**Who and why**
- A service contractor clears lost nuts, bolts, pins and rods from the floors of reactor and fuel pools. Today its teams work with long poles from a bridge.
- It wants two units in use at the next outage. Small crews must run and repair them on site.

**Product**
- A tethered, remote-controlled wheeled vehicle with a manipulator arm, for work on the pool floor. 10 a year.

**Work**
- Hold a 1 kg object at full reach without tipping.
- Grip objects up to 50 mm across and hold round bars firmly.
- Pick up from the floor 300 mm ahead of its own nose.
- Bring up several finds in one dive, 3 kg together.
- Drive at 0.1 m/s over crests where the floor's slope changes by 25°.

**Limits**
- Width 360 mm. Length 750 mm with the arm folded, not counting cables and their plugs.
- Mass 35 kg in air, for two people.
- 48 V from the pool side.

**Environment**
- Clean or borated pool water, 20 m deep, IP68.
- Gamma radiation near spent fuel. The maker must state a permitted dose.

**Safety**
- An emergency stop cuts motor power. The arm must not sag, and joint positions and leak alarms must stay live.
- Tightness must be provable before each dive without opening the unit.
- A dead unit must be hooked by pole and hoisted out.

**Must carry**
- The contractor's pan-tilt camera: 2.5 kg, base 76 x 80 mm, four M5 threads on a 40 mm square, tilt axis 200 mm above its mounting face, own cable.

**Maker**
- A special-machinery firm with sheet-metal work, welding, turning, printing, milling, grinding and assembly. Its regular suppliers do castings, mouldings, gears, coatings, circuit boards and drives.

## Design

**What the brief means in loads**

- 20 m of water is 2 bar outside. I design for a 3 bar proof test.
- The worst arm load is 1 kg at full stretch, 594 mm from the shoulder. I count it in air, since the arm is also tested on the bench.
- Under water the vehicle loses most of its weight, so tipping matters more than strength.

**1. One dry hull, not a flooded frame**

A flooded frame needs a sealed can and an underwater plug for each of seven motors. A dry hull needs two bulkhead connectors. The hull is a tub, a deckhouse and a lid, milled from 6061. Its 6 mm floor spans 202 mm between the walls: 0.5 x 0.3 x 202² / 6² = 170 MPa at 3 bar, about 0.6 of yield. At ten a year a casting would need a pattern and a porosity check for each hull, so billet wins.

**2. Six wheels, two motors**

- Four wheels on a 336 mm base would ground the belly, 30 mm above the floor, on a crest of about 21°. With six at 168 mm pitch that happens only above 40°.
- A gearmotor of this power on each wheel's own axis doesn't fit. Each is 128 mm long, and two end to end need 256 mm in a room 202 mm wide.
- So one 80 W gearmotor a side lies across the hull, and three 05B chains a side link it to the axles. The rated 10 N m at a wheel radius of 64 mm gives 156 N a side, more than the wheels can put down under water.
- Peak chain pull is 15 N m / 23 mm = 650 N; an 05B chain breaks at 4.4 kN.
- Slots in the motor brackets tension the short chains. Acetal riders lift the upper runs of the long ones.

**3. One joint built three times**

Waist, shoulder and elbow share one sealed cartridge, so one spare cartridge serves all three.

| Joint | Needed | Rated |
|---|---|---|
| Shoulder | 17 N m | 27 N m |
| Elbow | 7 N m | 16 N m |

The shoulder's need is 9.81 x (1 x 0.594 + 2 x 0.41 + 2.5 x 0.12), with estimated link masses of 2 and 2.5 kg.

- A 100:1 strain-wave set does the heavy reduction, and a crossed roller bearing 40 x 51 x 5 carries the link.
- A motor in line with the joint would make the shoulder 182 mm long. A 2:1 bevel pair lets the motor lie along the link, and the turret is 80 mm across. The shoulder's motor rides in a tube behind the turret.
- The total ratio is 1,500 at the shoulder and 1,060 at the other two. The motors then run near 5,000 rpm at 20 and 30°/s.
- All three have spring brakes. On a level floor the waist's vertical axis would need none, but on the hoist it can tilt: at 45° the outstretched arm with its 1 kg turns it with 17 x sin 45° = 12 N m, and a free arm could strike the crew. At the motor that is 12 / 1,060 = 0.011 N m, little for a brake. So the waist shares the elbow's motor, 22 mm longer than one without a brake.

**4. Leads through the joints**

Outside leads would snag on racks, so only the arm camera's own cable stays outside. A bus lead runs through an 8 mm liner in each of these three joints. Three coiled turns below the waist give 530 mm of free lead, so 150° each way is 283° per metre. Slip rings take the twist at the elbow and behind the grip drive.

**5. Wrist and fingers**

- The roll motor's 0.8 N m through 21 and 55 teeth gives 2.1 N m before losses. A 1 kg bar held 100 mm off centre needs 1 N m.
- A spindle drive pushes a rod that turns two bell cranks. 200 N / 2 x 20 / 50 = 40 N a finger at the least favourable point.
- Parallel links keep the jaws square up to 60 mm open. A 90° vee in each jaw holds bars of 8 to 15 mm.
- Bare metal would grip too weakly. At a friction of 0.1 the vees' four faces at 28 N resist 11 N against the 9.8 N of 1 kg, before friction in the pins; other sizes don't seat in the vees, which leaves 2 x 40 x 0.1 = 8 N. So 1 mm of EPDM is glued over each jaw, vee included. At 0.3, which I assume for wet rubber on steel, that makes 34 N and 24 N.

**6. Keeping the nose down**

A folded sheet basket on the nose takes the finds, and its slots let water out. Basket and arm both load the front. Three stainless plates on the rear wall weigh 2.8 kg, or 2.5 kg in water, 400 mm behind the front axle. They supply 1.0 of the estimated 1.67 kg m that holds the rear down against 1.10. Without them it would tip.

**7. Getting a dead unit out**

Three bridle legs hook on by pole. One goes to a lug on the waist's axis, above the motor tube. Two go to eyes 402 mm from that axis; the tube sweeps only 295 mm. The points are sized for 350 N at the lug and 160 N at each eye, about twice the weight.

**8. Stop, leaks and water**

- The stop drops the 48 V power rail and with it the brakes. A separate standby rail keeps encoders, CAN and leak alarms alive.
- Hull, motor tube, upper arm and forearm each have a leak probe. One test port serves hull and arm, because passages join their rooms.
- Seals are EPDM, so greased parts take polyglycol; mineral grease swells EPDM. The shafts that turn under lip seals are 316 with ground lands.

**Making**

- Milled 6061: hull, turret, upper arm and brackets. The upper arm's two joint seats are bored in one set-up.
- Turned 6061: housings, caps, wheels and forearm parts, with holes drilled afterwards.
- Turned 316: axles and joint shafts, with seal lands plunge-ground.
- Milled 7075: cranks, links and fingers, with reamed pivots.
- Laser-cut: basket, tray and ballast.
- The tyre alone needs a mould.
- Bought: motors, drives, reducers, bearings, chains, seals, rubber strip for the jaws, slip rings and connectors.

**Assembly and service**

1. Fit axle cartridges, sprockets, motors and riders in the tub, then close the chains.
2. Fit the electronics tray and board, wheels, deckhouse, tether connectors and ballast.
3. Build three joint cartridges. Thread the bus leads with bare contacts, because no plug passes a liner.
4. Mount the waist on the lid, plug in two leads and close the hull.
5. Add turret, motor tube, upper arm, forearm and wrist. Slide the arm camera's collar on, then fit the gripper, which is too wide to pass it. The jaws get their rubber before they go on.
6. Add main camera and basket, vacuum-test, and zero the encoders.

For service the arm lifts off with the lid: 16 screws and two plugs.

**Check against the brief**

| Target | Verdict |
|---|---|
| 1 kg at full reach | Joint torque met |
| No tipping | Ahead, margin 1.5 by estimate, or 1.67 / (1.10 + 2.6 x 0.115) = 1.2 with 3 kg in the basket. Abeam the weight lies 1.10 / 8.7 = 126 mm from the middle by the same estimate, and the wheels' edge is only 153 mm from the middle: to be tested |
| 50 mm objects, round bars | Opening met, 60 mm. Grip by estimate 34 N in the vees and 2 x 40 x 0.3 = 24 N for other sizes, against 9.8 N, before friction in the pins; the rubber's friction is assumed, so the grip is to be tested wet |
| Floor 300 mm ahead | Met, about 370 mm with the upper arm 10° below level |
| 3 kg of finds | Basket rated 30 N; to be tested |
| 0.1 m/s | Met: 15 rpm on 128 mm wheels |
| 25° crest | Belly clears. Where one side is level, the other needs a friction of tan 25° = 0.47; at the jaws' 0.3 the tyres slip. Their tread or compound must change; grip on wet slopes to be tested |
| Width, length | Met: 322 mm; about 660 mm with the camera turning |
| 35 kg | 25.5 kg plus 2.8 kg of ballast by estimate; to be weighed |
| 48 V | Met for vehicle and arm; the cameras take 24 V and 12 V through their own cables |
| 20 m, IP68 | To be proof-tested at 3 bar |
| Borated water | Not shown: only tub, cranks, links and fingers are anodised; the other wetted aluminium must be too, then soak-tested |
| Radiation dose | To be tested; no dose can be stated yet |
| Emergency stop | Waist, shoulder and elbow braked; the wrist relies on gear friction, to be tested; if it turns, the roll motor needs a brake. The stop doesn't reach the main camera's motors: to be settled with the contractor |
| Tightness test | Port provided; method to be tested |
| Hoisting a dead unit | Hook points stay clear of the motor tube; hooking and hanging angle to be tested, above all with the arm stopped aside or astern, where the waist's brake locks it. The bridle is laid out for the arm ahead only; if a forearm over the lug blocks its leg, the lug must move |
| Camera | Met: four M5 on a 40 mm square; 2.5 kg at 59 mm loads the foot's screws with only 1.4 N m |
| Two units by the outage | Not yet scheduled; the tyre mould comes first |

**Weak spots still open**

- Ordinary electronics and acetal riders will limit the dose. The contractor must name the dose expected; parts that fail it need shielding or replacing.
- The folded forearm passes the turret with an estimated 1 to 3 mm. If tolerances and bending add up to more, the elbow's fold must be limited.
- At peak torque an end axle's inner bearing may see 2.6 kN against a static rating of 2.85 kN. The wheel drives must be limited to the rated 10 N m, which gives 1.7 kN.
- Threads and burrs wear the 1 mm rubber on the jaws; the crew must look at it before each dive.

design.py (build123d, millimetres) builds the pieces and their assembly, and ends with product, the parts list, where each made piece names the folder of its shop programs. Its other words: bodies: what moves as one, the first standing still; joins: how the copies of a body hold; joints: a tree, each at 0 in the pose drawn; loops: pins that close a linkage; couples: gears, screws, belts and cables; rolls: how it runs on the floor; cables: drawn only; order: each copy with the way it comes from, and how far; show: about six seconds of the product at work; along: threaded on before the wire is fixed; carries: the load of its use; yearly: how many are made in a year; spec: the ratings, loads, sizes and flows of such a product; drives: what moves each axis; tools: tool points with their payload. Part 1 of 4:

FILE: design.py
"""Reactor-pool retrieval robot: six-wheeled sealed hull, four-axis arm with gripper, basket and pan-tilt camera."""
import math

from build123d import *


# ---------------------------------------------------------------- screws, fits and seals
PITCH = {2: 0.4, 3: 0.5, 4: 0.7, 5: 0.8, 6: 1.0}
CLEARANCE = {2: 2.4, 3: 3.4, 4: 4.5, 5: 5.5, 6: 6.6}
COUNTERBORE = {2: 4.3, 3: 6.5, 4: 8.0}
COUNTERSINK = 2.24  # ISO 10642 head over thread diameter
RUN_OUT = 1.6  # pitches drilled beyond a blind thread
POINT = 0.3  # a 118 degree drill's point over its diameter
PLAY, TIGHT, NIP = 0.04, 0.02, 0.03  # come off a spigot; off a bearing's housing; off the depth of a recess whose plate is clamped
SLIDING = 0.01  # g6: comes off a journal that slides into a bearing which no anvil can back
THIN_GROOVE, THIN_DEPTH = 2.0, 1.15  # for a 1.5 cord
RING_GROOVE = 2.65  # for a 2 cord
CIRCLIPS = {15: (14.3, 1.1, 1), 20: (19, 1.3, 1.2)}  # DIN 471 by shaft: the groove's root and width, the clip's thickness
DOWEL, DOWEL_LENGTH = 3, 8  # half in each piece
HULL_CORD, HULL_GROOVE, HULL_DEPTH = 2.5, 3.4, 1.95
KEY, KEY_LENGTH, KEY_DEPTH, KEYWAY_TO = 5, 10, 3, 9.8  # DIN 6885 A on a 15 shaft

# ---------------------------------------------------------------- pose
YAW, LEAN, DROOP, ROLL = 27, 24, 40, -25
PAN, TILT = 15, 18

# ---------------------------------------------------------------- hull
HULL_X, HULL_Y, HULL_BOTTOM, TUB_TOP, RIM = 228, 116, 30, 127, 12
WALL_X, WALL_REAR, WALL_Y, WALL_CORNER = 219, 205, 107, 98  # the wall stands back below the rim
WALL, ROOM_R, END_PAD, END_PAD_Y, NOSE_PAD_Z = 6, 12, 9, 58, 83
ROOM_Y, FLOOR = WALL_Y - WALL, HULL_BOTTOM + WALL
BOSS_TOP = 42
SEAL_LAND = 3.5  # from a room's wall to the middle of its cord
AXLE_PITCH, AXLE_Z = 168, 64
AXLE_XS = (-AXLE_PITCH, 0, AXLE_PITCH)
AXLE_BOSS, AXLE_SPIGOT, AXLE_BOLTS = 64, 42, 27
FLANGE_Y, FLANGE_TOP = 118, 135
FLANGE_SCREWS = [(x, side * 110) for side in (-1, 1) for x in (-180, -105, -30, 45, 120, 212)]
HOUSE_REAR, HOUSE_Y, HOUSE_TOP, HOUSE_WALL, HOUSE_SIDE, HOUSE_R = 188, 95, 178, 17, 5, 10
HOUSE_SILL, HOUSE_FRONT = 6, 6  # the front wall is undercut above its sealing face
HOUSE_X, HOUSE_LENGTH = (HOUSE_REAR - HULL_X) / 2, HOUSE_REAR + HULL_X
DECK = 188
LID_POCKET, LID_POCKET_X, LID_POCKET_SIZE = 4.5, 19, (300, 148)  # lightening
LID_SCREWS = [(x, y) for x in range(-220, 181, 80) for y in (-87, 87)] + [(x, y) for x in (-220, 180) for y in (-29, 29)]
HEAD_SINK = 4.4  # counterbores for M4 heads
# The robot is hoisted by a three-leg bridle, which is hooked on by pole and stays with the hoist: 520 long to a lug on the waist's axis, above the motor tube,
# and 680 to each of two eye bolts behind the tube's reach. The arm points ahead then, with the upper arm upright or leaning forward
BRIDLE_RING, LIFT_EYES = (0, 0, 800), [(216, side * 95) for side in (-1, 1)]
LIFT_THREAD, LIFT_SHANK, LIFT_COLLAR, LIFT_Z, LIFT_R, LIFT_BAR = 6, 20, (17, 6), 17, 11, 6  # they pass the flange and screw into the tub's rim
PORT_YS, PORT_Z = (-20, -60), 158  # M16 x 1.5 bulkhead connectors, with 18 for the fingers beside each plug
TEST_PORT_Y, TEST_THREAD = sum(PORT_YS) / 2, 8  # M10 x 1 vacuum test port between them
FOOT_Y, FOOT_WIDTH, FOOT_REAR, FOOT_WALL = 44, 68, 285, 8
FOOT_SCREWS = [(FOOT_Y + side * 14, z) for side in (-1, 1) for z in (144, 158)]
ANCHOR = (272, FOOT_Y - FOOT_WIDTH / 2, 150)  # hole for the strength member to which both tethers are lashed
CAMERA_X, CAMERA_WIDTH, CAMERA_BOLTS, TILT_HEIGHT = 247, 80, 40, 200

# ---------------------------------------------------------------- ballast against the arm's overhang under water
# Submerged, the robot weighs 7.7 kg; with 1 kg at full reach 1.67 kg m hold it down against 1.10. Plates come off when the arm is left off.
BALLAST_X, BALLAST_Y, BALLAST_Z = WALL_REAR + END_PAD, -12, 70  # off centre against the camera
BALLAST_WIDTH, BALLAST_HEIGHT, BALLAST_T, BALLAST_PLATES = 160, 62, 12, 3
BALLAST_SCREWS = [(side * END_PAD_Y, dz) for side in (-1, 1) for dz in (-20, 20)]

# ---------------------------------------------------------------- basket
BASKET_LENGTH, BASKET_Y, BASKET_BOTTOM, BASKET_TOP = 110, 106, 70, 127
BASKET_SHEET, BASKET_BEND, BASKET_FLAT, BASKET_SLOPE = 2, 2, 80, 40
BASKET_STRIP, BASKET_RELIEF, BASKET_HOLE = 103, 3, 5
SLOT_WIDTH, SLOT_LENGTH, SLOT_Y = 4, 80, 47
SLOT_ROWS, SLOPE_ROWS = range(20, 66, 9), (15, 24)  # from the rear wall; up the slope
LOST_NUT, LOST_BOLT = (-254, 48), (-296, 40)
BASKET_SCREWS = [(side * END_PAD_Y, z) for side in (-1, 1) for z in (90, 106)]

# ---------------------------------------------------------------- running gear (z outward from the hull's side)
AXLE_D, AXLE_END, LANE, HUB_Z, WHEEL_FACE, CAP_D, CAP_T = 15, 40.7, 13, 26, 45, 24, 4
INNER_BEARING, OUTER_BEARING, AXLE_SEAL, AXLE_FLANGE, AXLE_RING = -15, 7, 17, 6, -9
KEY_ZS = (33.5, INNER_BEARING - LANE / 2, -34)  # wheel, outer lane, inner lane
DISC_D, WHEEL_BACK, TYRE_D = 102, 3, 128
RIM_D, RIM_Z, RIM_CORNER, RIM_WALL, DISC_T, HUB_D = 118, 40, 2, 2.5, 3, 32  # the tyre laps over the rim's shoulder
CHAIN_PITCH, CHAIN_ROLLER, SPROCKET_TEETH, TOOTH_WIDTH = 8, 5, 18, 2.8  # ISO 606 05B
SPROCKET_R = CHAIN_PITCH / 2 / math.sin(math.pi / SPROCKET_TEETH)
DRIVE_X, DRIVE_Y, DRIVE_PLATE, DRIVE_FEET, DRIVE_BOLTS, DRIVE_SHAFT = 88, 61, 10, 31.5, 17.5, 27
DRIVE_EAR = 10
# A rider lifts the upper run of each axle chain; its slot takes up 3 mm of chain, and a strip on the floor carries the lower runs
RIDER_X, RIDER_D, RIDER_HUB, RIDER_LIFT, RIDER_POST, RIDER_STUD = 40, 20, 14, 14, 12, (10, 25)
RIDER_Y, RIDER_PLATE, RIDER_FEET, RIDER_Z = 62, 8, 21, SPROCKET_R - (CHAIN_ROLLER + RIDER_D) / 2
CHAIN_YS = [HULL_Y + INNER_BEARING + TOOTH_WIDTH / 2 - k * LANE for k in (2, 1)]
STRIP_WIDTH, STRIP_T = 22, 1

# ---------------------------------------------------------------- electronics
PILLARS = [(x, y) for x in (-140, 140) for y in (-38, 38)]
TRAY_Z, TRAY_T, TRAY_FRONT, TRAY_REAR, TRAY_Y = 92, 3, -148, 175, 50
TRAY_WAYS, TRAY_WAY_D = [(20, 39), (-20, -39)], 14
UNITS = [(x, 0) for x in (-104, -58, -12, 34)]  # drives of the waist, the right and the left wheels; the converter
UNIT_EARS, UNIT_HEIGHT = [(-14, -24), (14, 24)], 24
BOARD_X, BOARD_SIZE, BOARD_HOLES, BOARD_T, BOARD_LIFT = 118, 100, 90, 1.6, 8
BOARD_Z = TRAY_Z + TRAY_T + BOARD_LIFT
OUTLETS, CONVERTER_OUTLET = [(x, y) for y in (-13, 13) for x in (-9, 4)], (-22, -5.5)
POWER_INLET, BUS_INLET, PROBE_INLET = (28, 20), (29, -25), (-24, -38)
NODE_LENGTH, NODE_WIDTH, NODE_HEIGHT, NODE_FOOT, NODE_EARS = 26, 11.5, 36, 2, 16  # the small drives that ride in the arm; the wrist's lies on its long edge
NODE_SOCKETS, NODE_PROBE_Z, WRIST_SOCKET_PITCH, WRIST_PROBE_Z = (9, 20, 31), 19, 11, 12  # bus in, motor and bus out above the foot
# Latching crimp housings: width, depth over the latch, length in the header, length above it
BUS_PLUG = (8.4, 8.8, 7, 8.6)  # Molex Nano-Fit 2 x 3
MOTOR_PLUG = (12, 8.3, 6, 3)  # JST PUD 2 x 5
PROBE_PLUG = (3.8, 4.2, 3, 3)  # JST GH, 2 ways
LATCH_WIDTH, LATCH_T, LATCH_GAP, BARB, BARB_Z, PLUG_PLAY = 2.5, 0.6, 0.7, 0.4, -1, 0.1
PROBE_LENGTH, PROBE_WIDTH, PROBE_T, PRONG, PROBE_LEAD_X = 12, 8, 4, 6, -4
SLIP_D, SLIP_LENGTH, SLIP_HUB = 12.5, 20, 5  # capsule slip rings, in the elbow and behind the grip drive
BUS, MOTOR_LEAD, ARM_BUS, PROBE_LEAD = 4, 5, 3.2, 1.6  # five cores in a jacket; ten cores with a screen; loose cores in a thin braid; a twisted pair
COIL_R, COIL_PITCH = 22, 5  # the bus lead's coils under the waist and beside the shoulder
NODE_SCREWS, NODE_SLOT = [(side * NODE_EARS, 0) for side in (-1, 1)], 1
LEDGE_SCREWS = [(x, -NODE_SLOT) for x, _ in NODE_SCREWS]  # in the upper arm they stand at the inner end of the ears' slots, where the tap's holder clears the rim

# ---------------------------------------------------------------- joint cartridge (z along the axis from the motor's axis)
JOINT_D, JOINT_SPIGOT, JOINT_FACE, JOINT_OUT, JOINT_WALL = 76, 62, 28, 46, 10
JOINT_BOLTS, SPLINE_BOLTS, OUTPUT_BOLTS, FLEX_BOLTS, WAVE_BOLTS, OUTPUT_PILOT = 34.5, 27, 15, 11.5, 12.5, 20
CARRIER_Z, SPLINE_Z, WAVE_Z, HOUSING_Z, DISC_Z, ROLLER_Z, CAP_Z, CAP_TOP, SEAL_Z = 9, 17.5, 18.5, 23.5, 30.5, 32.5, 38.5, 42.5, 40
FRONT_BEARING, REAR_BEARING, INPUT_END, JOINT_RING, INPUT_D, INPUT_BORE, LINER_D = 34.5, 10, -15.5, 24.9, 15, 10, 9
CAP_RING_R, OUTPUT_RING_R, DISC_HUB = 28.5, 19.5, 35
CUP_BORE, CUP_WALL, CUP_BOSS, CUP_PILOT = 41.9, 0.25, 28.5, 17  # the flexspline's diaphragm is 6.7 wide
BEVEL_MODULE, PINION_TEETH, BEVEL_TEETH, BEVEL_FACE = 1, 15, 30, 5
BEVEL_HUB, BEVEL_FRONT, BEVEL_BACK, BEVEL_KEY = 22, -6.2, -13.2, (2, 6, 1.2)  # the wheel is keyed (width, length, depth), between a spacer and a circlip
PINION_HUB, PINION_BACK, PINION_PIN_Z, PINION_PIN = 13, 28, 23, 2  # a cross pin drives the pinion and sets its depth
SHIM = 0.2  # chosen at assembly to leave the input shaft 0.02 of end float
SERVO_FACE, SERVO_PLATE, SERVO_PILOT, SERVO_BOLTS, BRACKET_BOLTS, BRACKET_DOWELS, BRACKET_TOP = 39, 8, 21, 13, 18, 12.5, -17
SERVO_LENGTH = {"Waist": 130, "Shoulder": 145, "Elbow": 130}

# ---------------------------------------------------------------- turret (origin where waist and shoulder meet, x back along the tube)
WAIST_X, SHOULDER_Z = -175, 250
WAIST_Z = DECK - JOINT_FACE
BLOCK, BLOCK_FAR, BLOCK_BOTTOM, BLOCK_FLOOR = 39, 34, WAIST_Z + JOINT_OUT - SHOULDER_Z, 8
BLOCK_CHIN = -4  # above it the front slopes back, clear of the folded forearm's collar
HATCH, HATCH_T, HATCH_BOLTS, HATCH_BORE, HATCH_RING_R = 56, 4, 45, 38, 22
LUG_Z, LUG_R, LUG_HOLE, LUG_EDGE, LUG_T, LUG_FOOT = 14, 14, 16, 1, 8, 7.5  # the hoisting lug is milled with the hatch, so no screw pierces it
PLATE_D, PLATE_WAY, TUBE_RING_R, CAP_HOLLOW = 46, 19, 25, 25
SLEEVE_WALL, SLEEVE_SQUEEZE, SLEEVE_LENGTH = 2, 0.4, 14  # a rubber sleeve grips both bus leads in the plate's notch and covers them past the block's edge
CAP_MOUTH, CAP_SEAT, CAP_STEP = 45, 43, 268  # the cap's ring is squeezed only beyond the screws' holes
PINION_WAY, PINION_WAY_END, PLATE_PIN = 24, 21, (-19, 0)  # the pin takes the shoulder motor's torque
TUBE_D, TUBE_BORE, TUBE_FLANGE, TUBE_END, TUBE_CAP_RING = 50, 42, 6, 288, 261
TUBE_SCREWS, TUBE_ROW, SPOT_FACE = (92, 152, 212, 272), 150, 0.5
RAIL_WIDTH, RAIL_T, RAIL_R, RAIL_END, RAIL_NODE = 8, 4, 20.6, 256, 235  # runs from the motor plate, carries the shoulder's drive and takes the tube's screws

# ---------------------------------------------------------------- upper arm (x from shoulder to elbow, z away from the turret)
UPPER_LENGTH, ARM_HALF, ARM_T, COVER_T, ARM_ROOM, ARM_ROOM_R, ARM_LAND = 224, 38, 60, 3, 27, 8.5, 2
ARM_TOP, ARM_SLANT = JOINT_OUT + ARM_T - COVER_T, 8
ARM_WEB, ARM_WALL, ARM_RIM = JOINT_OUT + 3, 3.5, 9.5  # floor between the joints; walls undercut below the cover's rim
WEB_ENDS, ARM_NODE = (25, 179), (156, 22.5)  # the elbow's drive stands on a ledge beside its motor
COVER_SCREWS = [(-33, 0)] + [(x, side * 33) for side in (-1, 1) for x in range(0, 253, 63)]  # flush heads
# The camera cable's clip rides on the arm's cover, so that neither arm nor motor tube can swing into the cable
CLIP_TURN, CLIP_X, CLIP_OUT, CLIP_WIDTH, CLIP_BOTTOM, CLIP_TOP, CLIP_SEAT, CLIP_SCREW_ZS = 114, 33, 22, 24, -30, 6, 12, (0, -10)
# Its cap closes on a slit sleeve and squeezes the sleeve's wall from 1.5 to 1.1, so the drag on the cable ends here
CLIP_BORE, CLIP_SLEEVE, CLIP_COLLAR, CLIP_CAP, CAMERA_CABLE = 10.2, 11, (15, 6), 8, 8
CLIP_CAP_SCREWS = [(side * 8.5, z) for side in (-1, 1) for z in (CLIP_BOTTOM + 7, CLIP_TOP - 7)]

# ---------------------------------------------------------------- forearm (z from the elbow to the gripper, y down)
BALL_R, FORE_D, FORE_BORE, FORE_START, FORE_END, WRIST_FACE = 36, 65, 60, 42, 236, 266
ELBOW_SEAT, ELBOW_FLAT, ELBOW_RING, WRIST_RING, ELBOW_PINS, WRIST_PINS, SCREW_SINK = 15, 41, 57, 218.4, 48, 230, 0.3
ELBOW_ROOM, ELBOW_FLOOR, ELBOW_END, ELBOW_WAY, ELBOW_WAY_X = 45, 22, 63, 8, 6
ELBOW_SLIP, ELBOW_BUSH, ELBOW_WELL, ELBOW_WELL_DEPTH = 3, 16, 16, 39  # the slip ring sits in a rubber bush in the pilot bore, so far below the flat
ELBOW_VENT, ELBOW_VENT_Z = 4, 11.5  # runs past the bush to the lead's way, so that the hull's vacuum test reaches the forearm
FORE_LAND, FORE_ROOT, FORE_MOUTH, FORE_LAND_END, LEAD_IN = 58, 55, 10, 22, 2.75  # the rings pass the screws' holes free, and are squeezed up a 20 degree cone
FORE_TAP, ROLL_PILOT, ROLL_SHAFT, NOSE_D = 4.6, 9, 4, 18  # the wrist seal's lip clears the nose and its flats
WRIST_MODULE, WRIST_TEETH, ROLL_TEETH, GEAR_Z, GEAR_WIDTH = 0.5, 55, 21, 219, 8
ROLL_OFFSET = WRIST_MODULE * (WRIST_TEETH + ROLL_TEETH) / 2
WRIST_PLATE_Z, WRIST_PLATE_T, WRIST_PLATE_D, ROLL_BOLTS, GRIP_BOLTS = 208, 5, 54, 7.75, 10.5
WRIST_PLATE_SCREWS, WRIST_DOWEL, WRIST_NODE_Y = [(23, 0), (-23, 0), (0, -23)], (15, 18), -8.5 - NODE_WIDTH / 2
WRIST_NODE_SCREWS, WRIST_PROBE, WRIST_DRAIN = [(-12, 0), (12, 0)], (-14.5, 10), (-7.5, 9.5)  # the gear room drains onto the probe, on the forearm's low side
BRIDGE_POSTS, BRIDGE_LIFT, BRIDGE_T, BRIDGE_HOLE, BRIDGE_RIM, BOOT_GAP = [(-22, 8), (22, 8)], 90, 3, 16, 4, 15  # carries the grip drive's slip ring
GEAR_ROOM, GEAR_FLOOR, REAR_BUSH, FRONT_BUSH = 30, 227.7, (7, ROLL_PILOT, 3), (4, 5.5, 6)  # the pinion runs in a bush on each side of its teeth
WRIST_BEARINGS, CIRCLIP_Z, WRIST_SEAL, NOSE_Z, NOSE_FLAT, NOSE_FLAT_WIDTH, NOSE_SCREW = (228, 250), 257, 260, 281, 8, 5, 274
FRAME_BORE = NOSE_D + 0.02
ROD_D, ROD_REAR, ROD_RING, ROD_TONGUE, TONGUE_Z = 10, 232, 262, 4, 282
COLLAR_Z, COLLAR_T, COLLAR_R, EYE_Y, EYE_R = 204, 32, 36.5, -59, 17
EAR_X, EAR_Y, SLIT, COLLAR_SCREW_X, COLLAR_SCREW_ZS, COLLAR_SEAT = 46, 14, 3, 40.5, (212, 228), 11  # the clamp is at the side, so that the arm folds close
ARM_CAMERA_D, ARM_CAMERA_REAR = 24, 138

# ---------------------------------------------------------------- gripper (opens along x)
FRAME_Z, FRAME_X, FRAME_Y, FRAME_NOSE, CLEVIS = 267.5, 39, 14, 322, 6.1
PIVOT_Z, INNER_X, OUTER_X, LINK_LENGTH, LINK_WIDTH, LINK_T, PIN_D = 290, 20, 33, 50, 9, 12, 4
KNUCKLE_Z, CRANK_STEP = PIVOT_Z + LINK_LENGTH, ROD_TONGUE / 2 + 0.1
FORK_Z = KNUCKLE_Z + 6
JAW_X, FINGER_Y, FINGER_TIP, TIP_X, GRIP_Z, SAMPLE_D = 4.5, 12, 383, 13, 370, 14
VEE_X, VEE_R, PAD_T = SAMPLE_D / math.sqrt(2), 2.2, 1  # a 90 degree vee for bars and pins; rubber covers the whole jaw, and these are its face's sizes

# ---------------------------------------------------------------- half sections of turned pieces: (diameter, z, chamfer)


def groove(d, root, z, width):
    return [(d, z), (root, z), (root, z + width), (d, z + width)]


def circlip_groove(d, z):
    root, width, _ = CIRCLIPS[round(d)]
    return groove(d, root, z, width)


SEAT_32 = 32 - TIGHT  # N7 for bearings 6002 and 6804
SEAT_27, SEAT_24, SEAT_18 = (d - TIGHT / 2 for d in (27, 24, 18))  # M6 for the thin 6704, 6802 and 6701
FRONT_JOURNAL, WRIST_JOURNAL = 12 - SLIDING, 20 - SLIDING  # in the 6701; in the 6704 and 6804, which pass over the seal's land
AXLE_LAND, JOINT_LAND, WRIST_LAND = (20, 16, HUB_Z), (45, CAP_Z - 1, JOINT_OUT), (WRIST_JOURNAL, WRIST_BEARINGS[0], WRIST_FACE)  # plunge-ground, so that no lead pumps under the lips
AXLE_HOUSING = [(SEAT_32, INNER_BEARING, 0.5), (AXLE_SPIGOT - PLAY, INNER_BEARING, 0.8), *groove(AXLE_SPIGOT - PLAY, 39, AXLE_RING, RING_GROOVE),
                (AXLE_SPIGOT - PLAY, 0), (AXLE_BOSS, 0, 0.5), (AXLE_BOSS, AXLE_FLANGE, 0.5), (42, AXLE_FLANGE), (42, 24, 0.8), (35, 24, 0.5),
                (35, AXLE_SEAL), (SEAT_32, AXLE_SEAL, 0.3), (SEAT_32, OUTER_BEARING), (28, OUTER_BEARING), (28, -6), (SEAT_32, -6)]
AXLE = [(0, -AXLE_END), (AXLE_D, -AXLE_END, 0.5), (AXLE_D, 16), (20, 16, 0.3), (20, HUB_Z, 0.6), (AXLE_D, HUB_Z), (AXLE_D, AXLE_END, 0.5), (0, AXLE_END)]
AXLE_SPACER = [(15.2, 0, 0.3), (20, 0, 0.3), (20, LANE, 0.3), (15.2, LANE, 0.3)]
END_CAP = [(5.5, 0), (CAP_D, 0, 0.4), (CAP_D, CAP_T, 0.4), (5.5, CAP_T, 2.85)]
RIDGE = [y - RIDER_Y - RIDER_PLATE for y in CHAIN_YS]  # turned end for end, a rider has its ridge in the other chain's lane
CHAIN_RIDER = [(RIDER_STUD[0] - 0.06, 0, 0.5), (RIDER_HUB, 0, 0.5), (RIDER_HUB, RIDGE[0] - TOOTH_WIDTH / 2), (RIDER_D, RIDGE[0] - TOOTH_WIDTH / 2, 0.5), (RIDER_D, RIDGE[0] + TOOTH_WIDTH / 2, 0.5),
               (RIDER_HUB, RIDGE[0] + TOOTH_WIDTH / 2), (RIDER_HUB, sum(RIDGE), 0.5), (RIDER_STUD[0] - 0.06, sum(RIDGE), 0.5)]
RIM_BORE = RIM_D - 2 * RIM_WALL
WHEEL = [(RIM_BORE, WHEEL_BACK, 0.5), (RIM_D, WHEEL_BACK, 0.5), (RIM_D, RIM_Z, RIM_CORNER), (DISC_D, RIM_Z), (DISC_D, WHEEL_FACE, 0.5), (CAP_D + 0.4, WHEEL_FACE, 0.3),
         (CAP_D + 0.4, WHEEL_FACE - CAP_T), (AXLE_D + 0.02, WHEEL_FACE - CAP_T, 0.3), (AXLE_D + 0.02, HUB_Z, 0.4), (RIM_BORE, HUB_Z)]
# Seal cap and clamp disc are faced to the crossed roller bearing's measured width, so that each nips its ring.
JOINT_HOUSING = [(48, HOUSING_Z, 0.3), (JOINT_SPIGOT - PLAY, HOUSING_Z, 0.5), *groove(JOINT_SPIGOT - PLAY, 59.7, JOINT_RING, THIN_GROOVE),
                 (JOINT_SPIGOT - PLAY, JOINT_FACE), (JOINT_D, JOINT_FACE, 0.5), (JOINT_D, CAP_Z, 0.3), (51, CAP_Z, 0.4), (51, ROLLER_Z), (48, ROLLER_Z)]
SEAL_CAP = [(47.5, CAP_Z - 1), (51 - PLAY, CAP_Z - 1, 0.3), (51 - PLAY, CAP_Z), (JOINT_D, CAP_Z, 0.3), (JOINT_D, CAP_TOP, 0.5), (61, CAP_TOP),
            (61, JOINT_OUT - 1, 0.5), (55, JOINT_OUT - 1, 0.5), (55, SEAL_Z), (47.5, SEAL_Z)]
OUTPUT_SHAFT = [(DISC_HUB, ROLLER_Z, 0.3), (40, ROLLER_Z, 0.4), (40, CAP_Z - 1), (45, CAP_Z - 1, 0.2), (45, JOINT_OUT, 0.5), (OUTPUT_PILOT - PLAY, JOINT_OUT), (OUTPUT_PILOT - PLAY, JOINT_OUT + 2, 0.5),
                (LINER_D, JOINT_OUT + 2, 0.4), (LINER_D, CAP_Z + 1), (15.5, CAP_Z + 1), (15.5, CAP_Z), (SEAT_18, CAP_Z), (SEAT_18, FRONT_BEARING, 0.3), (DISC_HUB, FRONT_BEARING)]
CLAMP_DISC = [(15, DISC_Z - 1.5), (CUP_PILOT - PLAY, DISC_Z - 1.5, 0.3), (CUP_PILOT - PLAY, DISC_Z), (45, DISC_Z, 0.3), (45, ROLLER_Z, 0.2), (DISC_HUB - PLAY, ROLLER_Z),
              (DISC_HUB - PLAY, FRONT_BEARING, 0.3), (15, FRONT_BEARING)]
BEVEL_CLIP = BEVEL_BACK - CIRCLIPS[INPUT_D][1]
INPUT_SHAFT = [(INPUT_BORE, INPUT_END, 0.3), (INPUT_D, INPUT_END, 0.3), *circlip_groove(INPUT_D, BEVEL_CLIP), (INPUT_D, REAR_BEARING + 5), (17.5, REAR_BEARING + 5), (17.5, WAVE_Z - 3),
               (32, WAVE_Z - 3, 0.3), (32, WAVE_Z, 0.3), (17 - 0.02, WAVE_Z), (17 - 0.02, HOUSING_Z, 0.4), (13.5, HOUSING_Z), (13.5, FRONT_BEARING - SHIM), (FRONT_JOURNAL, FRONT_BEARING - SHIM),
               (FRONT_JOURNAL, CAP_Z, 0.3), (INPUT_BORE, CAP_Z, 0.3)]
BEVEL_SPACER = [(INPUT_D + 0.1, BEVEL_FRONT), (17.5, BEVEL_FRONT), (17.5, REAR_BEARING, 0.2), (INPUT_D + 0.1, REAR_BEARING, 0.3)]
CARRIER = [(21, CARRIER_Z), (60, CARRIER_Z, 0.5), (60, SPLINE_Z, 0.3), (48, SPLINE_Z, 0.3), (48, REAR_BEARING + 5), (SEAT_24, REAR_BEARING + 5, 0.3), (SEAT_24, REAR_BEARING), (21, REAR_BEARING)]
MOTOR_PLATE = [(10, -SERVO_PLATE), (PLATE_D - PLAY, -SERVO_PLATE, 0.5), (PLATE_D - PLAY, 0, 0.3), (SERVO_PILOT, 0, 0.3), (SERVO_PILOT, -1.5), (10, -1.5)]
MOTOR_TUBE = [(TUBE_BORE, BLOCK, 0.5), (73, BLOCK, 0.5), (73, BLOCK + TUBE_FLANGE, 0.5), (TUBE_D, BLOCK + TUBE_FLANGE), (TUBE_D, TUBE_END, 0.3), (CAP_MOUTH, TUBE_END, 0.5),
              (CAP_MOUTH, CAP_STEP), (CAP_SEAT, CAP_STEP - LEAD_IN), (CAP_SEAT, TUBE_CAP_RING - 4), (TUBE_BORE, TUBE_CAP_RING - 5)]
TUBE_CAP = [(0, TUBE_END), (CAP_HOLLOW, TUBE_END), (CAP_HOLLOW, TUBE_CAP_RING - 3), (CAP_SEAT - PLAY, TUBE_CAP_RING - 3, 0.8), *groove(CAP_SEAT - PLAY, 40, TUBE_CAP_RING, RING_GROOVE),
            (CAP_SEAT - PLAY, CAP_STEP - 1), (CAP_MOUTH - PLAY, CAP_STEP), (CAP_MOUTH - PLAY, TUBE_END), (TUBE_D, TUBE_END, 0.3), (TUBE_D, TUBE_END + 6, 2), (0, TUBE_END + 6)]
ELBOW_NECK = [(FORE_D, FORE_START, 0.3), (FORE_BORE - PLAY, FORE_START), (FORE_BORE - PLAY, FORE_START + FORE_MOUTH), (FORE_LAND - PLAY, FORE_START + FORE_MOUTH + 1),
              *groove(FORE_LAND - PLAY, FORE_ROOT, ELBOW_RING, RING_GROOVE), (FORE_LAND - PLAY, ELBOW_END, 1), (ELBOW_ROOM, ELBOW_END, 1),
              (ELBOW_ROOM, ELBOW_FLOOR), (0, ELBOW_FLOOR)]
FORE_SOCKET = [(FORE_BORE, 0, 0.5), (FORE_BORE, FORE_MOUTH), (FORE_LAND, FORE_MOUTH + LEAD_IN), (FORE_LAND, FORE_LAND_END), (FORE_BORE, FORE_LAND_END)]  # from either end
FOREARM_TUBE = [(FORE_D, FORE_START, 0.3), (FORE_D, FORE_END, 0.3), *[(d, FORE_END - z, *c) for d, z, *c in FORE_SOCKET], *[(d, FORE_START + z, *c) for d, z, *c in FORE_SOCKET[::-1]]]
WRIST_REAR = WRIST_PLATE_Z + WRIST_PLATE_T
WRIST_HOUSING = [(WRIST_PLATE_D, WRIST_REAR - 1.5, 0.3), (FORE_LAND - PLAY, WRIST_REAR - 1.5, 0.8), *groove(FORE_LAND - PLAY, FORE_ROOT, WRIST_RING, RING_GROOVE),
                 (FORE_LAND - PLAY, FORE_END - FORE_MOUTH - 1), (FORE_BORE - PLAY, FORE_END - FORE_MOUTH), (FORE_BORE - PLAY, FORE_END),
                 (FORE_D, FORE_END, 0.3), (FORE_D, FORE_END + 8), (42, WRIST_FACE), (35, WRIST_FACE, 0.5), (35, WRIST_SEAL), (SEAT_32, WRIST_SEAL, 0.3), (SEAT_32, WRIST_BEARINGS[1]),
                 (28, WRIST_BEARINGS[1]), (28, WRIST_BEARINGS[0] + 7), (25, WRIST_BEARINGS[0] + 7), (25, WRIST_BEARINGS[0] + 4), (SEAT_27, WRIST_BEARINGS[0] + 4), (SEAT_27, GEAR_FLOOR, 0.3),
                 (GEAR_ROOM, GEAR_FLOOR), (GEAR_ROOM, WRIST_REAR, 0.5), (WRIST_PLATE_D, WRIST_REAR)]
WRIST_PLATE = [(17, WRIST_PLATE_Z, 0.3), (WRIST_PLATE_D - PLAY, WRIST_PLATE_Z, 0.3), (WRIST_PLATE_D - PLAY, WRIST_REAR, 0.4), (17, WRIST_REAR, 0.3)]
WRIST_SPINDLE = [(12, GEAR_Z, 0.3), (WRIST_MODULE * (WRIST_TEETH + 2), GEAR_Z), (WRIST_MODULE * (WRIST_TEETH + 2), GEAR_Z + GEAR_WIDTH), (22, GEAR_Z + GEAR_WIDTH), (22, WRIST_BEARINGS[0]),
                 (WRIST_JOURNAL, WRIST_BEARINGS[0]), *circlip_groove(WRIST_JOURNAL, CIRCLIP_Z), (WRIST_JOURNAL, WRIST_FACE),
                 (NOSE_D, WRIST_FACE + 1.8), (NOSE_D, NOSE_Z, 0.8), (ROD_D, NOSE_Z, 0.6), (ROD_D, GEAR_Z + 2), (12, GEAR_Z + 2)]
PINION_ENDS, PINION_SEAT = (WRIST_REAR - REAR_BUSH[2] + 0.3, GEAR_FLOOR + FRONT_BUSH[2] - 0.3), GEAR_Z + 2
ROLL_PINION = [(ROLL_SHAFT, PINION_ENDS[0], 0.2), (REAR_BUSH[0] - PLAY, PINION_ENDS[0], 0.3), (REAR_BUSH[0] - PLAY, WRIST_REAR + 0.3), (9, WRIST_REAR + 0.3, 0.3), (9, GEAR_Z + 0.5),
               (WRIST_MODULE * (ROLL_TEETH + 2), GEAR_Z + 0.5), (WRIST_MODULE * (ROLL_TEETH + 2), GEAR_Z + GEAR_WIDTH), (FRONT_BUSH[0] - PLAY, GEAR_Z + GEAR_WIDTH), (FRONT_BUSH[0] - PLAY, PINION_ENDS[1], 0.4),
               (0, PINION_ENDS[1]), (0, PINION_SEAT + 1 + POINT * (ROLL_SHAFT - 0.2)), (ROLL_SHAFT - 0.2, PINION_SEAT + 1), (ROLL_SHAFT - 0.2, PINION_SEAT), (ROLL_SHAFT, PINION_SEAT)]
PUSH_ROD = [(0, ROD_REAR), (ROD_D - 0.05, ROD_REAR, 0.5), *groove(ROD_D - 0.05, 7.7, ROD_RING, THIN_GROOVE), (ROD_D - 0.05, PIVOT_Z + 4.5, 0.5), (0, PIVOT_Z + 4.5)]

# ---------------------------------------------------------------- sketches and holes


def chamfered(corners):
    """The corners of a half section as points of the XZ plane, chamfers cut."""
    spots, points = [Vector(c[0] / 2, 0, c[1]) for c in corners], []
    for k, corner in enumerate(corners):
        near = (spots[k - 1], spots[(k + 1) % len(spots)])
        points += [spots[k] + (p - spots[k]).normalized() * corner[2] for p in near] if len(corner) > 2 else [spots[k]]
    return points


def half_section(corners):
    return Face(Wire.make_polygon(chamfered(corners)))


def outline(corners, plane=Plane.XY):
    """A closed outline through (x, y) or (x, y, radius) corners."""
    with BuildSketch() as sketch:
        Polygon(*[c[:2] for c in corners], align=None)
        for x, y, radius in (c for c in corners if len(c) > 2):
            fillet(sketch.vertices().sort_by_distance((x, y, 0))[0], radius)
    face = sketch.face()
    return plane * (face if face.normal_at().Z > 0 else -face)


def rounded(x, y, length, width, radius):
    return Pos(x, y) * outline([(sx * length / 2, sy * width / 2, radius) for sx, sy in ((1, 1), (-1, 1), (-1, -1), (1, -1))])


def level(z):
    return Plane.XY.offset(z)


def facing(point, way):
    """The mouth of a hole in a face that looks along way."""
    return Location(Plane(point, x_dir=(0, 1, 0) if way[0] else (1, 0, 0), z_dir=way))


def cut_round(corners):
    add(Solid.revolve(half_section(corners), 360, Axis.Z), mode=Mode.SUBTRACT)


def annulus(bore, outside, z0, z1):
    return [(bore, z0), (outside, z0), (outside, z1), (bore, z1)]


def plain_hole(d, depth, above=0):
    cut_round([(0, above), (d, above), (d, -depth), (0, -depth)])


def tapped_hole(size, depth, above=0):
    core, drilled = size - PITCH[size], depth + RUN_OUT * PITCH[size]
    cut_round([(0, above), (size, above), (size, -depth), (core, -depth), (core, -drilled), (0, -drilled - POINT * core)])


def reamed_hole(d, depth):
    """A blind seat; the drill goes 1 deeper than the reamer."""
    pilot = round(d - 0.2, 1)
    cut_round([(0, 0), (d, 0), (d, -depth), (pilot, -depth), (pilot, -depth - 1), (0, -depth - 1 - POINT * pilot)])


def bored_hole(size, depth, sink, above=0):
    cut_round([(0, above), (COUNTERBORE[size], above), (COUNTERBORE[size], -sink), (CLEARANCE[size], -sink), (CLEARANCE[size], -depth), (0, -depth)])


def sunk_hole(size, depth, above=0):
    head = COUNTERSINK * size
    cut_round([(0, above), (head + 2 * above, above), (CLEARANCE[size], (CLEARANCE[size] - head) / 2), (CLEARANCE[size], -depth), (0, -depth)])


def ring_groove(radius):
    """Face groove for a 1.5 O-ring."""
    cut_round([(2 * radius - THIN_GROOVE, 0), (2 * radius + THIN_GROOVE, 0), (2 * radius + THIN_GROOVE, -THIN_DEPTH), (2 * radius - THIN_GROOVE, -THIN_DEPTH)])


def band(face, width):
    """A strip of that width along a face's rim."""
    rim = face.outer_wire()
    return Face(rim.offset_2d(width / 2), [rim.offset_2d(-width / 2)])


def polar(radius, count, start=0):
    return [(radius * math.cos(a), radius * math.sin(a)) for a in (math.radians(start + 360 * k / count) for k in range(count))]


def square(size):
    return [(sx * size / 2, sy * size / 2) for sx in (-1, 1) for sy in (-1, 1)]


def at(z, spots, below=False):
    return [Location((x, y, z), (180 * below, 0, 0)) for x, y in spots]


def radial(radius, z, angles):
    return [Rot(0, 0, a) * Location((radius, 0, z), (0, 90, 0)) for a in angles]


def tooth_gap(module, teeth, backlash):
    """One gap of a 20 degree involute gear, about the +x axis."""
    pitch = module * teeth / 2
    base = pitch * math.cos(math.radians(20))
    involute = lambda r: math.tan(math.acos(base / max(r, base))) - math.acos(base / max(r, base))
    radii = [pitch + module * h for h in (-1.25, -0.5, 0, 0.5, 1.15)]
    half = [(math.pi * module / 2 + backlash) / (2 * pitch) + involute(r) - involute(pitch) for r in radii]
    flank = [(r * math.cos(a), r * math.sin(a)) for r, a in zip(radii, half)]
    return [(x, -y) for x, y in flank] + flank[::-1]


def turned(corners):
    with BuildPart() as piece:
        revolve(half_section(corners), Axis.Z)
    return piece.part


UP = (Align.CENTER, Align.CENTER, Align.MIN)
DOWN = (Align.CENTER, Align.CENTER, Align.MAX)
M3_TAP, M4_TAP, M5_TAP = 6.3, 7.5, 9.2  # depths of blind threads
RADIAL_ANGLES = (45, 135, 225, 315)
JOINT_SCREWS, SPLINE_SCREWS = polar(JOINT_BOLTS, 6, 30), polar(SPLINE_BOLTS, 6, 30)
OUTPUT_SCREWS, FLEX_SCREWS, WAVE_SCREWS = polar(OUTPUT_BOLTS, 6), polar(FLEX_BOLTS, 12, 15), polar(WAVE_BOLTS, 4)
SERVO_SCREWS, AXLE_SCREWS, DRIVE_SCREWS = polar(SERVO_BOLTS, 4, 45), polar(AXLE_BOLTS, 4, 45), polar(DRIVE_BOLTS, 4, 45)
BRACKET_SCREWS, BRACKET_PINS = ([(SERVO_FACE - SERVO_PLATE / 2, side * y) for side in (-1, 1)] for y in (BRACKET_BOLTS, BRACKET_DOWELS))
ROLL_SCREWS, GRIP_SCREWS = [(side * ROLL_BOLTS, ROLL_OFFSET) for side in (-1, 1)], polar(GRIP_BOLTS, 3, 90)
WRIST_DRIVE_SCREWS = [(x, WRIST_NODE_Y) for x, _ in WRIST_NODE_SCREWS]
DRIVE_PADS = [(side * DRIVE_X, -side * (DRIVE_Y + DRIVE_PLATE / 2)) for side in (1, -1)]
DRIVE_FOOT_SCREWS = [(x + side * DRIVE_FEET, y) for x, y in DRIVE_PADS for side in (-1, 1)]
RIDER_FOOT_SCREWS = [(sx * RIDER_FEET, sy * (RIDER_Y + RIDER_PLATE / 2)) for sy in (-1, 1) for sx in (-1, 1)]
UNIT_SCREWS = [(x + dx, y + dy) for x, y in UNITS for dx, dy in UNIT_EARS]
BOARD_SCREWS = [(BOARD_X + x, y) for x, y in square(BOARD_HOLES)]

# ---------------------------------------------------------------- hull


def tub_room(grow=0):
    return rounded((WALL_REAR - WALL_X) / 2, 0, WALL_REAR + WALL_X - 2 * (WALL - grow), 2 * (ROOM_Y + grow), ROOM_R + grow)


def house_room(grow=0):
    return rounded(HOUSE_X, 0, HOUSE_LENGTH - 2 * (HOUSE_WALL - grow), 2 * (HOUSE_Y - HOUSE_WALL + grow), HOUSE_R + grow)


def tub_wall(width, nose):
    """The wall below the rim out to that y, with pads for the ballast and, if nose, for the basket."""
    pad = lambda x, out: [(x, END_PAD_Y - 16, 11), (x + out, END_PAD_Y - 8, 3), (x + out, END_PAD_Y + 8, 3), (x, END_PAD_Y + 16, 11)]
    half = [*pad(WALL_REAR, END_PAD), (WALL_REAR, width), (width - WALL_CORNER - WALL_X, width), (-WALL_X, WALL_CORNER, 3), *(pad(-WALL_X, -END_PAD)[::-1] if nose else [])]
    return outline(half + [(x, -y, *r) for x, y, *r in half[::-1]])


def make_hull_tub():
    with BuildPart() as tub:
        for z, nose in ((HULL_BOTTOM, False), (NOSE_PAD_Z, True)):
            extrude(level(z) * tub_wall(WALL_Y, nose), TUB_TOP - RIM - z)
        with Locations([Location((x, 0, AXLE_Z), (90, 0, 0)) for x in AXLE_XS]):
            Cylinder(AXLE_BOSS / 2, 2 * HULL_Y)
        extrude(level(TUB_TOP - RIM) * rounded(0, 0, 2 * HULL_X, 2 * HULL_Y, 6), RIM)
        extrude(level(FLOOR) * tub_room(), TUB_TOP - FLOOR, mode=Mode.SUBTRACT)
        with BuildSketch(level(FLOOR)):
            with Locations(DRIVE_PADS):
                SlotOverall(2 * DRIVE_FEET + 15, 11)
            with Locations(PILLARS):
                Circle(6)
            with Locations(RIDER_FOOT_SCREWS):
                Circle(5.5)
        extrude(amount=BOSS_TOP - FLOOR)
        extrude(level(TUB_TOP - HULL_DEPTH) * band(tub_room(SEAL_LAND), HULL_GROOVE), HULL_DEPTH, dir=(0, 0, 1), mode=Mode.SUBTRACT)
        with Locations(at(TUB_TOP, FLANGE_SCREWS)):
            tapped_hole(4, M4_TAP)
        with Locations(at(TUB_TOP, LIFT_EYES)):
            plain_hole(LIFT_THREAD, RIM)
        with Locations(at(BOSS_TOP, PILLARS + DRIVE_FOOT_SCREWS + RIDER_FOOT_SCREWS)):
            tapped_hole(4, 7.1)
        with Locations([facing((x, side * HULL_Y, AXLE_Z), (0, side, 0)) for side in (-1, 1) for x in AXLE_XS]):
            cut_round([(0, 0), (AXLE_SPIGOT + 1.6, 0), (AXLE_SPIGOT, -0.8), (AXLE_SPIGOT, ROOM_Y - HULL_Y), (0, ROOM_Y - HULL_Y)])
            with Locations(AXLE_SCREWS):
                tapped_hole(4, M4_TAP)
        with Locations([facing((-HULL_X, y, z), (-1, 0, 0)) for y, z in BASKET_SCREWS]):
            tapped_hole(4, 9.1)
        with Locations([facing((BALLAST_X, y, BALLAST_Z + dz), (1, 0, 0)) for y, dz in BALLAST_SCREWS]):
            tapped_hole(4, 10.2)
    return tub.part


def make_ballast_plate():
    with BuildPart() as plate:
        extrude(rounded(BALLAST_Y, 0, BALLAST_WIDTH, BALLAST_HEIGHT, 6), BALLAST_T)
        with Locations(at(BALLAST_T, BALLAST_SCREWS)):
            plain_hole(CLEARANCE[4], BALLAST_T)
    return plate.part


def house_undercut():
    return rounded(HOUSE_FRONT - HULL_X + 30, 0, 60, 2 * (HOUSE_Y - HOUSE_SIDE - 2), 20.5)


def make_deckhouse():
    with BuildPart() as house:
        extrude(level(TUB_TOP) * rounded(0, 0, 2 * HULL_X, 2 * FLANGE_Y, 6), FLANGE_TOP - TUB_TOP)
        extrude(level(FLANGE_TOP) * rounded(HOUSE_X, 0, HOUSE_LENGTH, 2 * HOUSE_Y, 4), HOUSE_TOP - FLANGE_TOP)
        extrude(level(TUB_TOP) * house_room(), HOUSE_TOP - TUB_TOP, mode=Mode.SUBTRACT)
        thinned = rounded(HOUSE_X, 0, HOUSE_LENGTH - 2 * HOUSE_WALL, 2 * (HOUSE_Y - HOUSE_SIDE), HOUSE_R)
        extrude(level(TUB_TOP) * thinned, HOUSE_TOP - RIM - TUB_TOP, mode=Mode.SUBTRACT)
        extrude(level(TUB_TOP + HOUSE_SILL) * house_undercut(), HOUSE_TOP - RIM - TUB_TOP - HOUSE_SILL, mode=Mode.SUBTRACT)
        extrude(level(HOUSE_TOP - HULL_DEPTH) * band(house_room(SEAL_LAND), HULL_GROOVE), HULL_DEPTH, dir=(0, 0, 1), mode=Mode.SUBTRACT)
        with Locations(at(FLANGE_TOP, FLANGE_SCREWS)):
            bored_hole(4, FLANGE_TOP - TUB_TOP, HEAD_SINK)
        with Locations(at(FLANGE_TOP, LIFT_EYES)):
            plain_hole(CLEARANCE[LIFT_THREAD], FLANGE_TOP - TUB_TOP)
        with Locations(at(HOUSE_TOP, LID_SCREWS)):
            tapped_hole(4, M4_TAP)
        with Locations([facing((HOUSE_REAR, y, PORT_Z), (1, 0, 0)) for y in PORT_YS]):
            plain_hole(16, HOUSE_WALL)
        with Locations([facing((HOUSE_REAR, y, z), (1, 0, 0)) for y, z in FOOT_SCREWS]):
            tapped_hole(5, M5_TAP)
        with Locations(facing((HOUSE_REAR, TEST_PORT_Y, PORT_Z), (1, 0, 0))):
            plain_hole(10, HOUSE_WALL)
    return house.part


def cartridge_seat(depth):
    """The bore and threads that take a joint cartridge."""
    cut_round([(0, 0), (JOINT_SPIGOT + 1, 0), (JOINT_SPIGOT, -0.5), (JOINT_SPIGOT, -depth), (0, -depth)])
    with Locations(JOINT_SCREWS):
        tapped_hole(3, M3_TAP)


def output_seat(depth):
    """The pilot bore and screw holes for a cartridge's output shaft."""
    cut_round([(0, 0), (OUTPUT_PILOT + 1, 0), (OUTPUT_PILOT, -0.5), (OUTPUT_PILOT, -depth), (0, -depth)])
    with Locations(OUTPUT_SCREWS):
        plain_hole(CLEARANCE[4], depth)


def make_lid():
    with BuildPart() as lid:
        extrude(level(HOUSE_TOP) * rounded(HOUSE_X, 0, HOUSE_LENGTH, 2 * HOUSE_Y, 4), DECK - HOUSE_TOP)
        extrude(level(HOUSE_TOP) * rounded(LID_POCKET_X, 0, *LID_POCKET_SIZE, 12), LID_POCKET, mode=Mode.SUBTRACT)
        with Locations(at(DECK, LID_SCREWS)):
            bored_hole(4, DECK - HOUSE_TOP, HEAD_SINK)
        with Locations((WAIST_X, 0, DECK)):
            cartridge_seat(JOINT_WALL)
        with Locations((WAIST_X, 0, 0)), Locations(at(HOUSE_TOP, BRACKET_SCREWS, below=True)):
            tapped_hole(3, M3_TAP)
        with Locations((WAIST_X, 0, 0)), Locations(at(HOUSE_TOP, BRACKET_PINS, below=True)):
            reamed_hole(DOWEL - TIGHT, DOWEL_LENGTH / 2)
    return lid.part


def basket_side_view():
    """Outer corners of the strip that forms rear wall, floor, slope and front wall: (x, z)."""
    rise = (BASKET_LENGTH - BASKET_FLAT) * math.tan(math.radians(BASKET_SLOPE))
    return [(0, BASKET_TOP), (0, BASKET_BOTTOM), (-BASKET_FLAT, BASKET_BOTTOM), (-BASKET_LENGTH, BASKET_BOTTOM + rise), (-BASKET_LENGTH, BASKET_TOP)]

def basket_cheek():
    """A side wall above its bend: (x, z)."""
    low, slope = BASKET_BOTTOM + BASKET_SHEET + BASKET_BEND, math.tan(math.radians(BASKET_SLOPE))
    return [(0, low), (0, BASKET_TOP), (-BASKET_LENGTH, BASKET_TOP), basket_side_view()[3], (-BASKET_FLAT - (low - BASKET_BOTTOM) / slope, low)]


BASKET_OUTER = BASKET_BEND + BASKET_SHEET
BASKET_FOLD = (-BASKET_OUTER - BASKET_RELIEF, -BASKET_FLAT + BASKET_OUTER * math.tan(math.radians(BASKET_SLOPE / 2)) + BASKET_RELIEF)


def make_basket():
    t, outer, view = BASKET_SHEET, BASKET_OUTER, basket_side_view()
    knee, chin = (t * math.tan(math.radians(a / 2)) for a in (BASKET_SLOPE, 90 - BASKET_SLOPE))
    inner = [(t - BASKET_LENGTH, BASKET_TOP), (t - BASKET_LENGTH, view[3][1] + chin, BASKET_BEND), (knee - BASKET_FLAT, BASKET_BOTTOM + t, BASKET_BEND),
             (-t, BASKET_BOTTOM + t, BASKET_BEND), (-t, BASKET_TOP)]
    with BuildPart() as basket:
        extrude(outline([view[0], *[(*c, outer) for c in view[1:4]], view[4], *inner], Plane.XZ), BASKET_STRIP, both=True)
        for side in (-1, 1):
            with Locations((sum(BASKET_FOLD) / 2, side * BASKET_Y, BASKET_BOTTOM)):
                Box(BASKET_FOLD[0] - BASKET_FOLD[1] + 2 * BASKET_RELIEF, 2 * outer, 2 * t, mode=Mode.SUBTRACT)
            with BuildSketch(Plane.YZ.offset(BASKET_FOLD[1])):
                with Locations((side * (BASKET_Y - outer), BASKET_BOTTOM + outer)):
                    Circle(outer)
                    Circle(BASKET_BEND, mode=Mode.SUBTRACT)
                    Rectangle(outer, outer, align=(Align.MIN if side > 0 else Align.MAX, Align.MAX), mode=Mode.INTERSECT)
            extrude(amount=BASKET_FOLD[0] - BASKET_FOLD[1])
            extrude(outline(basket_cheek(), Plane.XZ.offset(-side * BASKET_Y)), t, dir=(0, -side, 0))
        slope = Plane((-BASKET_FLAT, 0, BASKET_BOTTOM)).rotated((0, BASKET_SLOPE, 0))
        for plane, rows in ((level(BASKET_BOTTOM), SLOT_ROWS), (slope, SLOPE_ROWS)):
            with BuildSketch(plane):
                with Locations([(-x, side * SLOT_Y) for x in rows for side in (-1, 1)]):
                    SlotOverall(SLOT_LENGTH, SLOT_WIDTH, rotation=90)
            extrude(amount=t, mode=Mode.SUBTRACT)
        with Locations([facing((0, y, z), (1, 0, 0)) for y, z in BASKET_SCREWS]):
            plain_hole(BASKET_HOLE, t)
    return basket.part


def make_camera_foot():
    length = FOOT_REAR - HOUSE_REAR
    with BuildPart() as foot:
        extrude(level(FLANGE_TOP) * rounded(HOUSE_REAR + length / 2, FOOT_Y, length, FOOT_WIDTH, 3), HOUSE_TOP - FLANGE_TOP)
        room = rounded(HOUSE_REAR + FOOT_WALL + length, FOOT_Y, 2 * length, FOOT_WIDTH - 10, 8.5)  # open below and behind
        extrude(level(FLANGE_TOP) * room, HOUSE_TOP - FOOT_WALL - FLANGE_TOP, mode=Mode.SUBTRACT)
        with Locations([facing((HOUSE_REAR, y, z), (-1, 0, 0)) for y, z in FOOT_SCREWS]):
            plain_hole(CLEARANCE[5], FOOT_WALL)
        with Locations((CAMERA_X, FOOT_Y, HOUSE_TOP)), Locations(square(CAMERA_BOLTS)):
            plain_hole(CLEARANCE[5], FOOT_WALL)
        with Locations(facing(ANCHOR, (0, -1, 0))):
            sunk_hole(4, 5)
    return foot.part


def make_tray():
    with BuildPart() as tray:
        extrude(rounded((TRAY_FRONT + TRAY_REAR) / 2, 0, TRAY_REAR - TRAY_FRONT, 2 * TRAY_Y, 6), TRAY_T)
        for spots, d in ((PILLARS, CLEARANCE[4]), (UNIT_SCREWS + BOARD_SCREWS, 3), (TRAY_WAYS, TRAY_WAY_D), ([(BOARD_X, 0)], 74)):
            with Locations(at(TRAY_T, spots)):
                plain_hole(d, TRAY_T)
    return tray.part


def make_distribution_board():
    with BuildPart() as board:
        Box(BOARD_SIZE, BOARD_SIZE, BOARD_T, align=UP)
        with Locations(at(BOARD_T, square(BOARD_HOLES))):
            plain_hole(3.2, BOARD_T)
    return board.part


# ---------------------------------------------------------------- running gear


def make_axle_housing():
    with BuildPart() as housing:
        revolve(half_section(AXLE_HOUSING), Axis.Z)
        with Locations(at(AXLE_FLANGE, AXLE_SCREWS)):
            plain_hole(CLEARANCE[4], AXLE_FLANGE)
    return housing.part


def make_axle():
    with BuildPart() as axle:
        revolve(half_section(AXLE), Axis.Z)
        with BuildSketch(Plane.XZ.offset(-AXLE_D / 2)):
            with Locations([(0, z) for z in KEY_ZS]):
                SlotOverall(KEY_LENGTH, KEY, rotation=90)
        extrude(amount=KEY_DEPTH, mode=Mode.SUBTRACT)
        with Locations(facing((0, 0, AXLE_END), (0, 0, 1)), facing((0, 0, -AXLE_END), (0, 0, -1))):
            tapped_hole(5, M5_TAP)
    return axle.part


def make_axle_spacer():
    return turned(AXLE_SPACER)


def make_end_cap():
    return turned(END_CAP)


def make_wheel():
    with BuildPart() as wheel:
        revolve(half_section(WHEEL), Axis.Z)
        for d, floor in ((RIM_BORE, RIM_Z - DISC_T), (DISC_D - 2 * RIM_WALL, WHEEL_FACE - DISC_T)):  # dished from the hull's side
            cut_round(annulus(HUB_D, d, HUB_Z, floor))
        with Locations((0, KEYWAY_TO / 2, HUB_Z)):
            Box(KEY, KEYWAY_TO, WHEEL_FACE - HUB_Z, align=UP, mode=Mode.SUBTRACT)
    return wheel.part


def tyre_bore():
    """(radius, z) from the outer face inward, with room for the glue."""
    lip, bore = DISC_D / 2 + 0.05, RIM_D / 2 + 0.05
    return [(lip, WHEEL_FACE), (lip, RIM_Z + 0.05), (bore - RIM_CORNER, RIM_Z + 0.05), (bore, RIM_Z + 0.05 - RIM_CORNER), (bore, WHEEL_BACK)]


def make_tyre():
    with BuildPart() as tyre:
        revolve(outline([*tyre_bore(), (TYRE_D / 2, WHEEL_BACK, 3), (TYRE_D / 2, WHEEL_FACE, 8)], Plane.XZ), Axis.Z)
    return tyre.part


def make_drive_bracket():
    foot = BOSS_TOP - AXLE_Z
    with BuildPart() as bracket:
        half = [(DRIVE_FEET + 7, foot), (DRIVE_FEET + 7, foot + DRIVE_EAR, 2), (24, foot + DRIVE_EAR, 3.2), (24, 24, 20)]
        extrude(outline(half + [(-c[0], *c[1:]) for c in half[::-1]]), DRIVE_PLATE)
        with Locations(facing((0, 0, 0), (0, 0, -1))):
            cut_round([(0, 0), (28, 0), (28, -2.5), (16, -2.5), (16, -DRIVE_PLATE), (0, -DRIVE_PLATE)])
        with Locations(at(DRIVE_PLATE, DRIVE_SCREWS)):
            bored_hole(4, DRIVE_PLATE, HEAD_SINK)
        with BuildSketch(Plane.XZ.offset(-foot - DRIVE_EAR)):  # slots set the chain's tension
            with Locations([(side * DRIVE_FEET, DRIVE_PLATE / 2) for side in (-1, 1)]):
                SlotOverall(6.5, CLEARANCE[4])
        extrude(amount=DRIVE_EAR, mode=Mode.SUBTRACT)
    return bracket.part


def make_rider_bracket():
    foot, top, inner, outer = BOSS_TOP - AXLE_Z, RIDER_Z + RIDER_LIFT + 6, RIDER_X - RIDER_POST / 2, RIDER_X + RIDER_POST / 2
    with BuildPart() as bracket:
        half = [(outer, foot), (outer, top, 5), (inner, top, 5), (inner, foot + DRIVE_EAR, 5.2)]
        extrude(outline(half + [(-c[0], *c[1:]) for c in half[::-1]]), RIDER_PLATE)
        with BuildSketch():  # the slots begin 2 low, for closing the chain
            with Locations([(side * RIDER_X, RIDER_Z + RIDER_LIFT / 2 - 1) for side in (-1, 1)]):
                SlotCenterToCenter(RIDER_LIFT + 2, CLEARANCE[5], rotation=90)
        extrude(amount=RIDER_PLATE, mode=Mode.SUBTRACT)
        with Locations([facing((side * RIDER_FEET, foot, RIDER_PLATE / 2), (0, -1, 0)) for side in (-1, 1)]):
            plain_hole(CLEARANCE[4], DRIVE_EAR)
    return bracket.part


def make_chain_rider():
    return turned(CHAIN_RIDER)


# ---------------------------------------------------------------- joint cartridge


def make_joint_housing():
    with BuildPart() as housing:
        revolve(half_section(JOINT_HOUSING), Axis.Z)
        with Locations((0, 0, CAP_Z)):
            ring_groove(CAP_RING_R)
        with Locations(at(CAP_Z, JOINT_SCREWS)):
            plain_hole(CLEARANCE[3], CAP_Z - JOINT_FACE)
        with Locations(at(HOUSING_Z, SPLINE_SCREWS, below=True)):
            tapped_hole(3, M3_TAP)
    return housing.part


def make_seal_cap():
    with BuildPart() as cap:
        revolve(half_section(SEAL_CAP), Axis.Z)
        with Locations(at(CAP_TOP, JOINT_SCREWS)):
            plain_hole(CLEARANCE[3], CAP_TOP - CAP_Z)
    return cap.part


def make_output_shaft():
    with BuildPart() as shaft:
        revolve(half_section(OUTPUT_SHAFT), Axis.Z)
        with Locations((0, 0, JOINT_OUT)):
            ring_groove(OUTPUT_RING_R)
        with Locations(at(JOINT_OUT, OUTPUT_SCREWS)):
            tapped_hole(4, 7.1)
        with Locations(at(FRONT_BEARING, FLEX_SCREWS, below=True)):
            tapped_hole(3, 4.8)
    return shaft.part


def make_clamp_disc():
    with BuildPart() as disc:
        revolve(half_section(CLAMP_DISC), Axis.Z)
        with Locations(at(FRONT_BEARING, FLEX_SCREWS)):
            plain_hole(CLEARANCE[3], FRONT_BEARING - DISC_Z)
    return disc.part
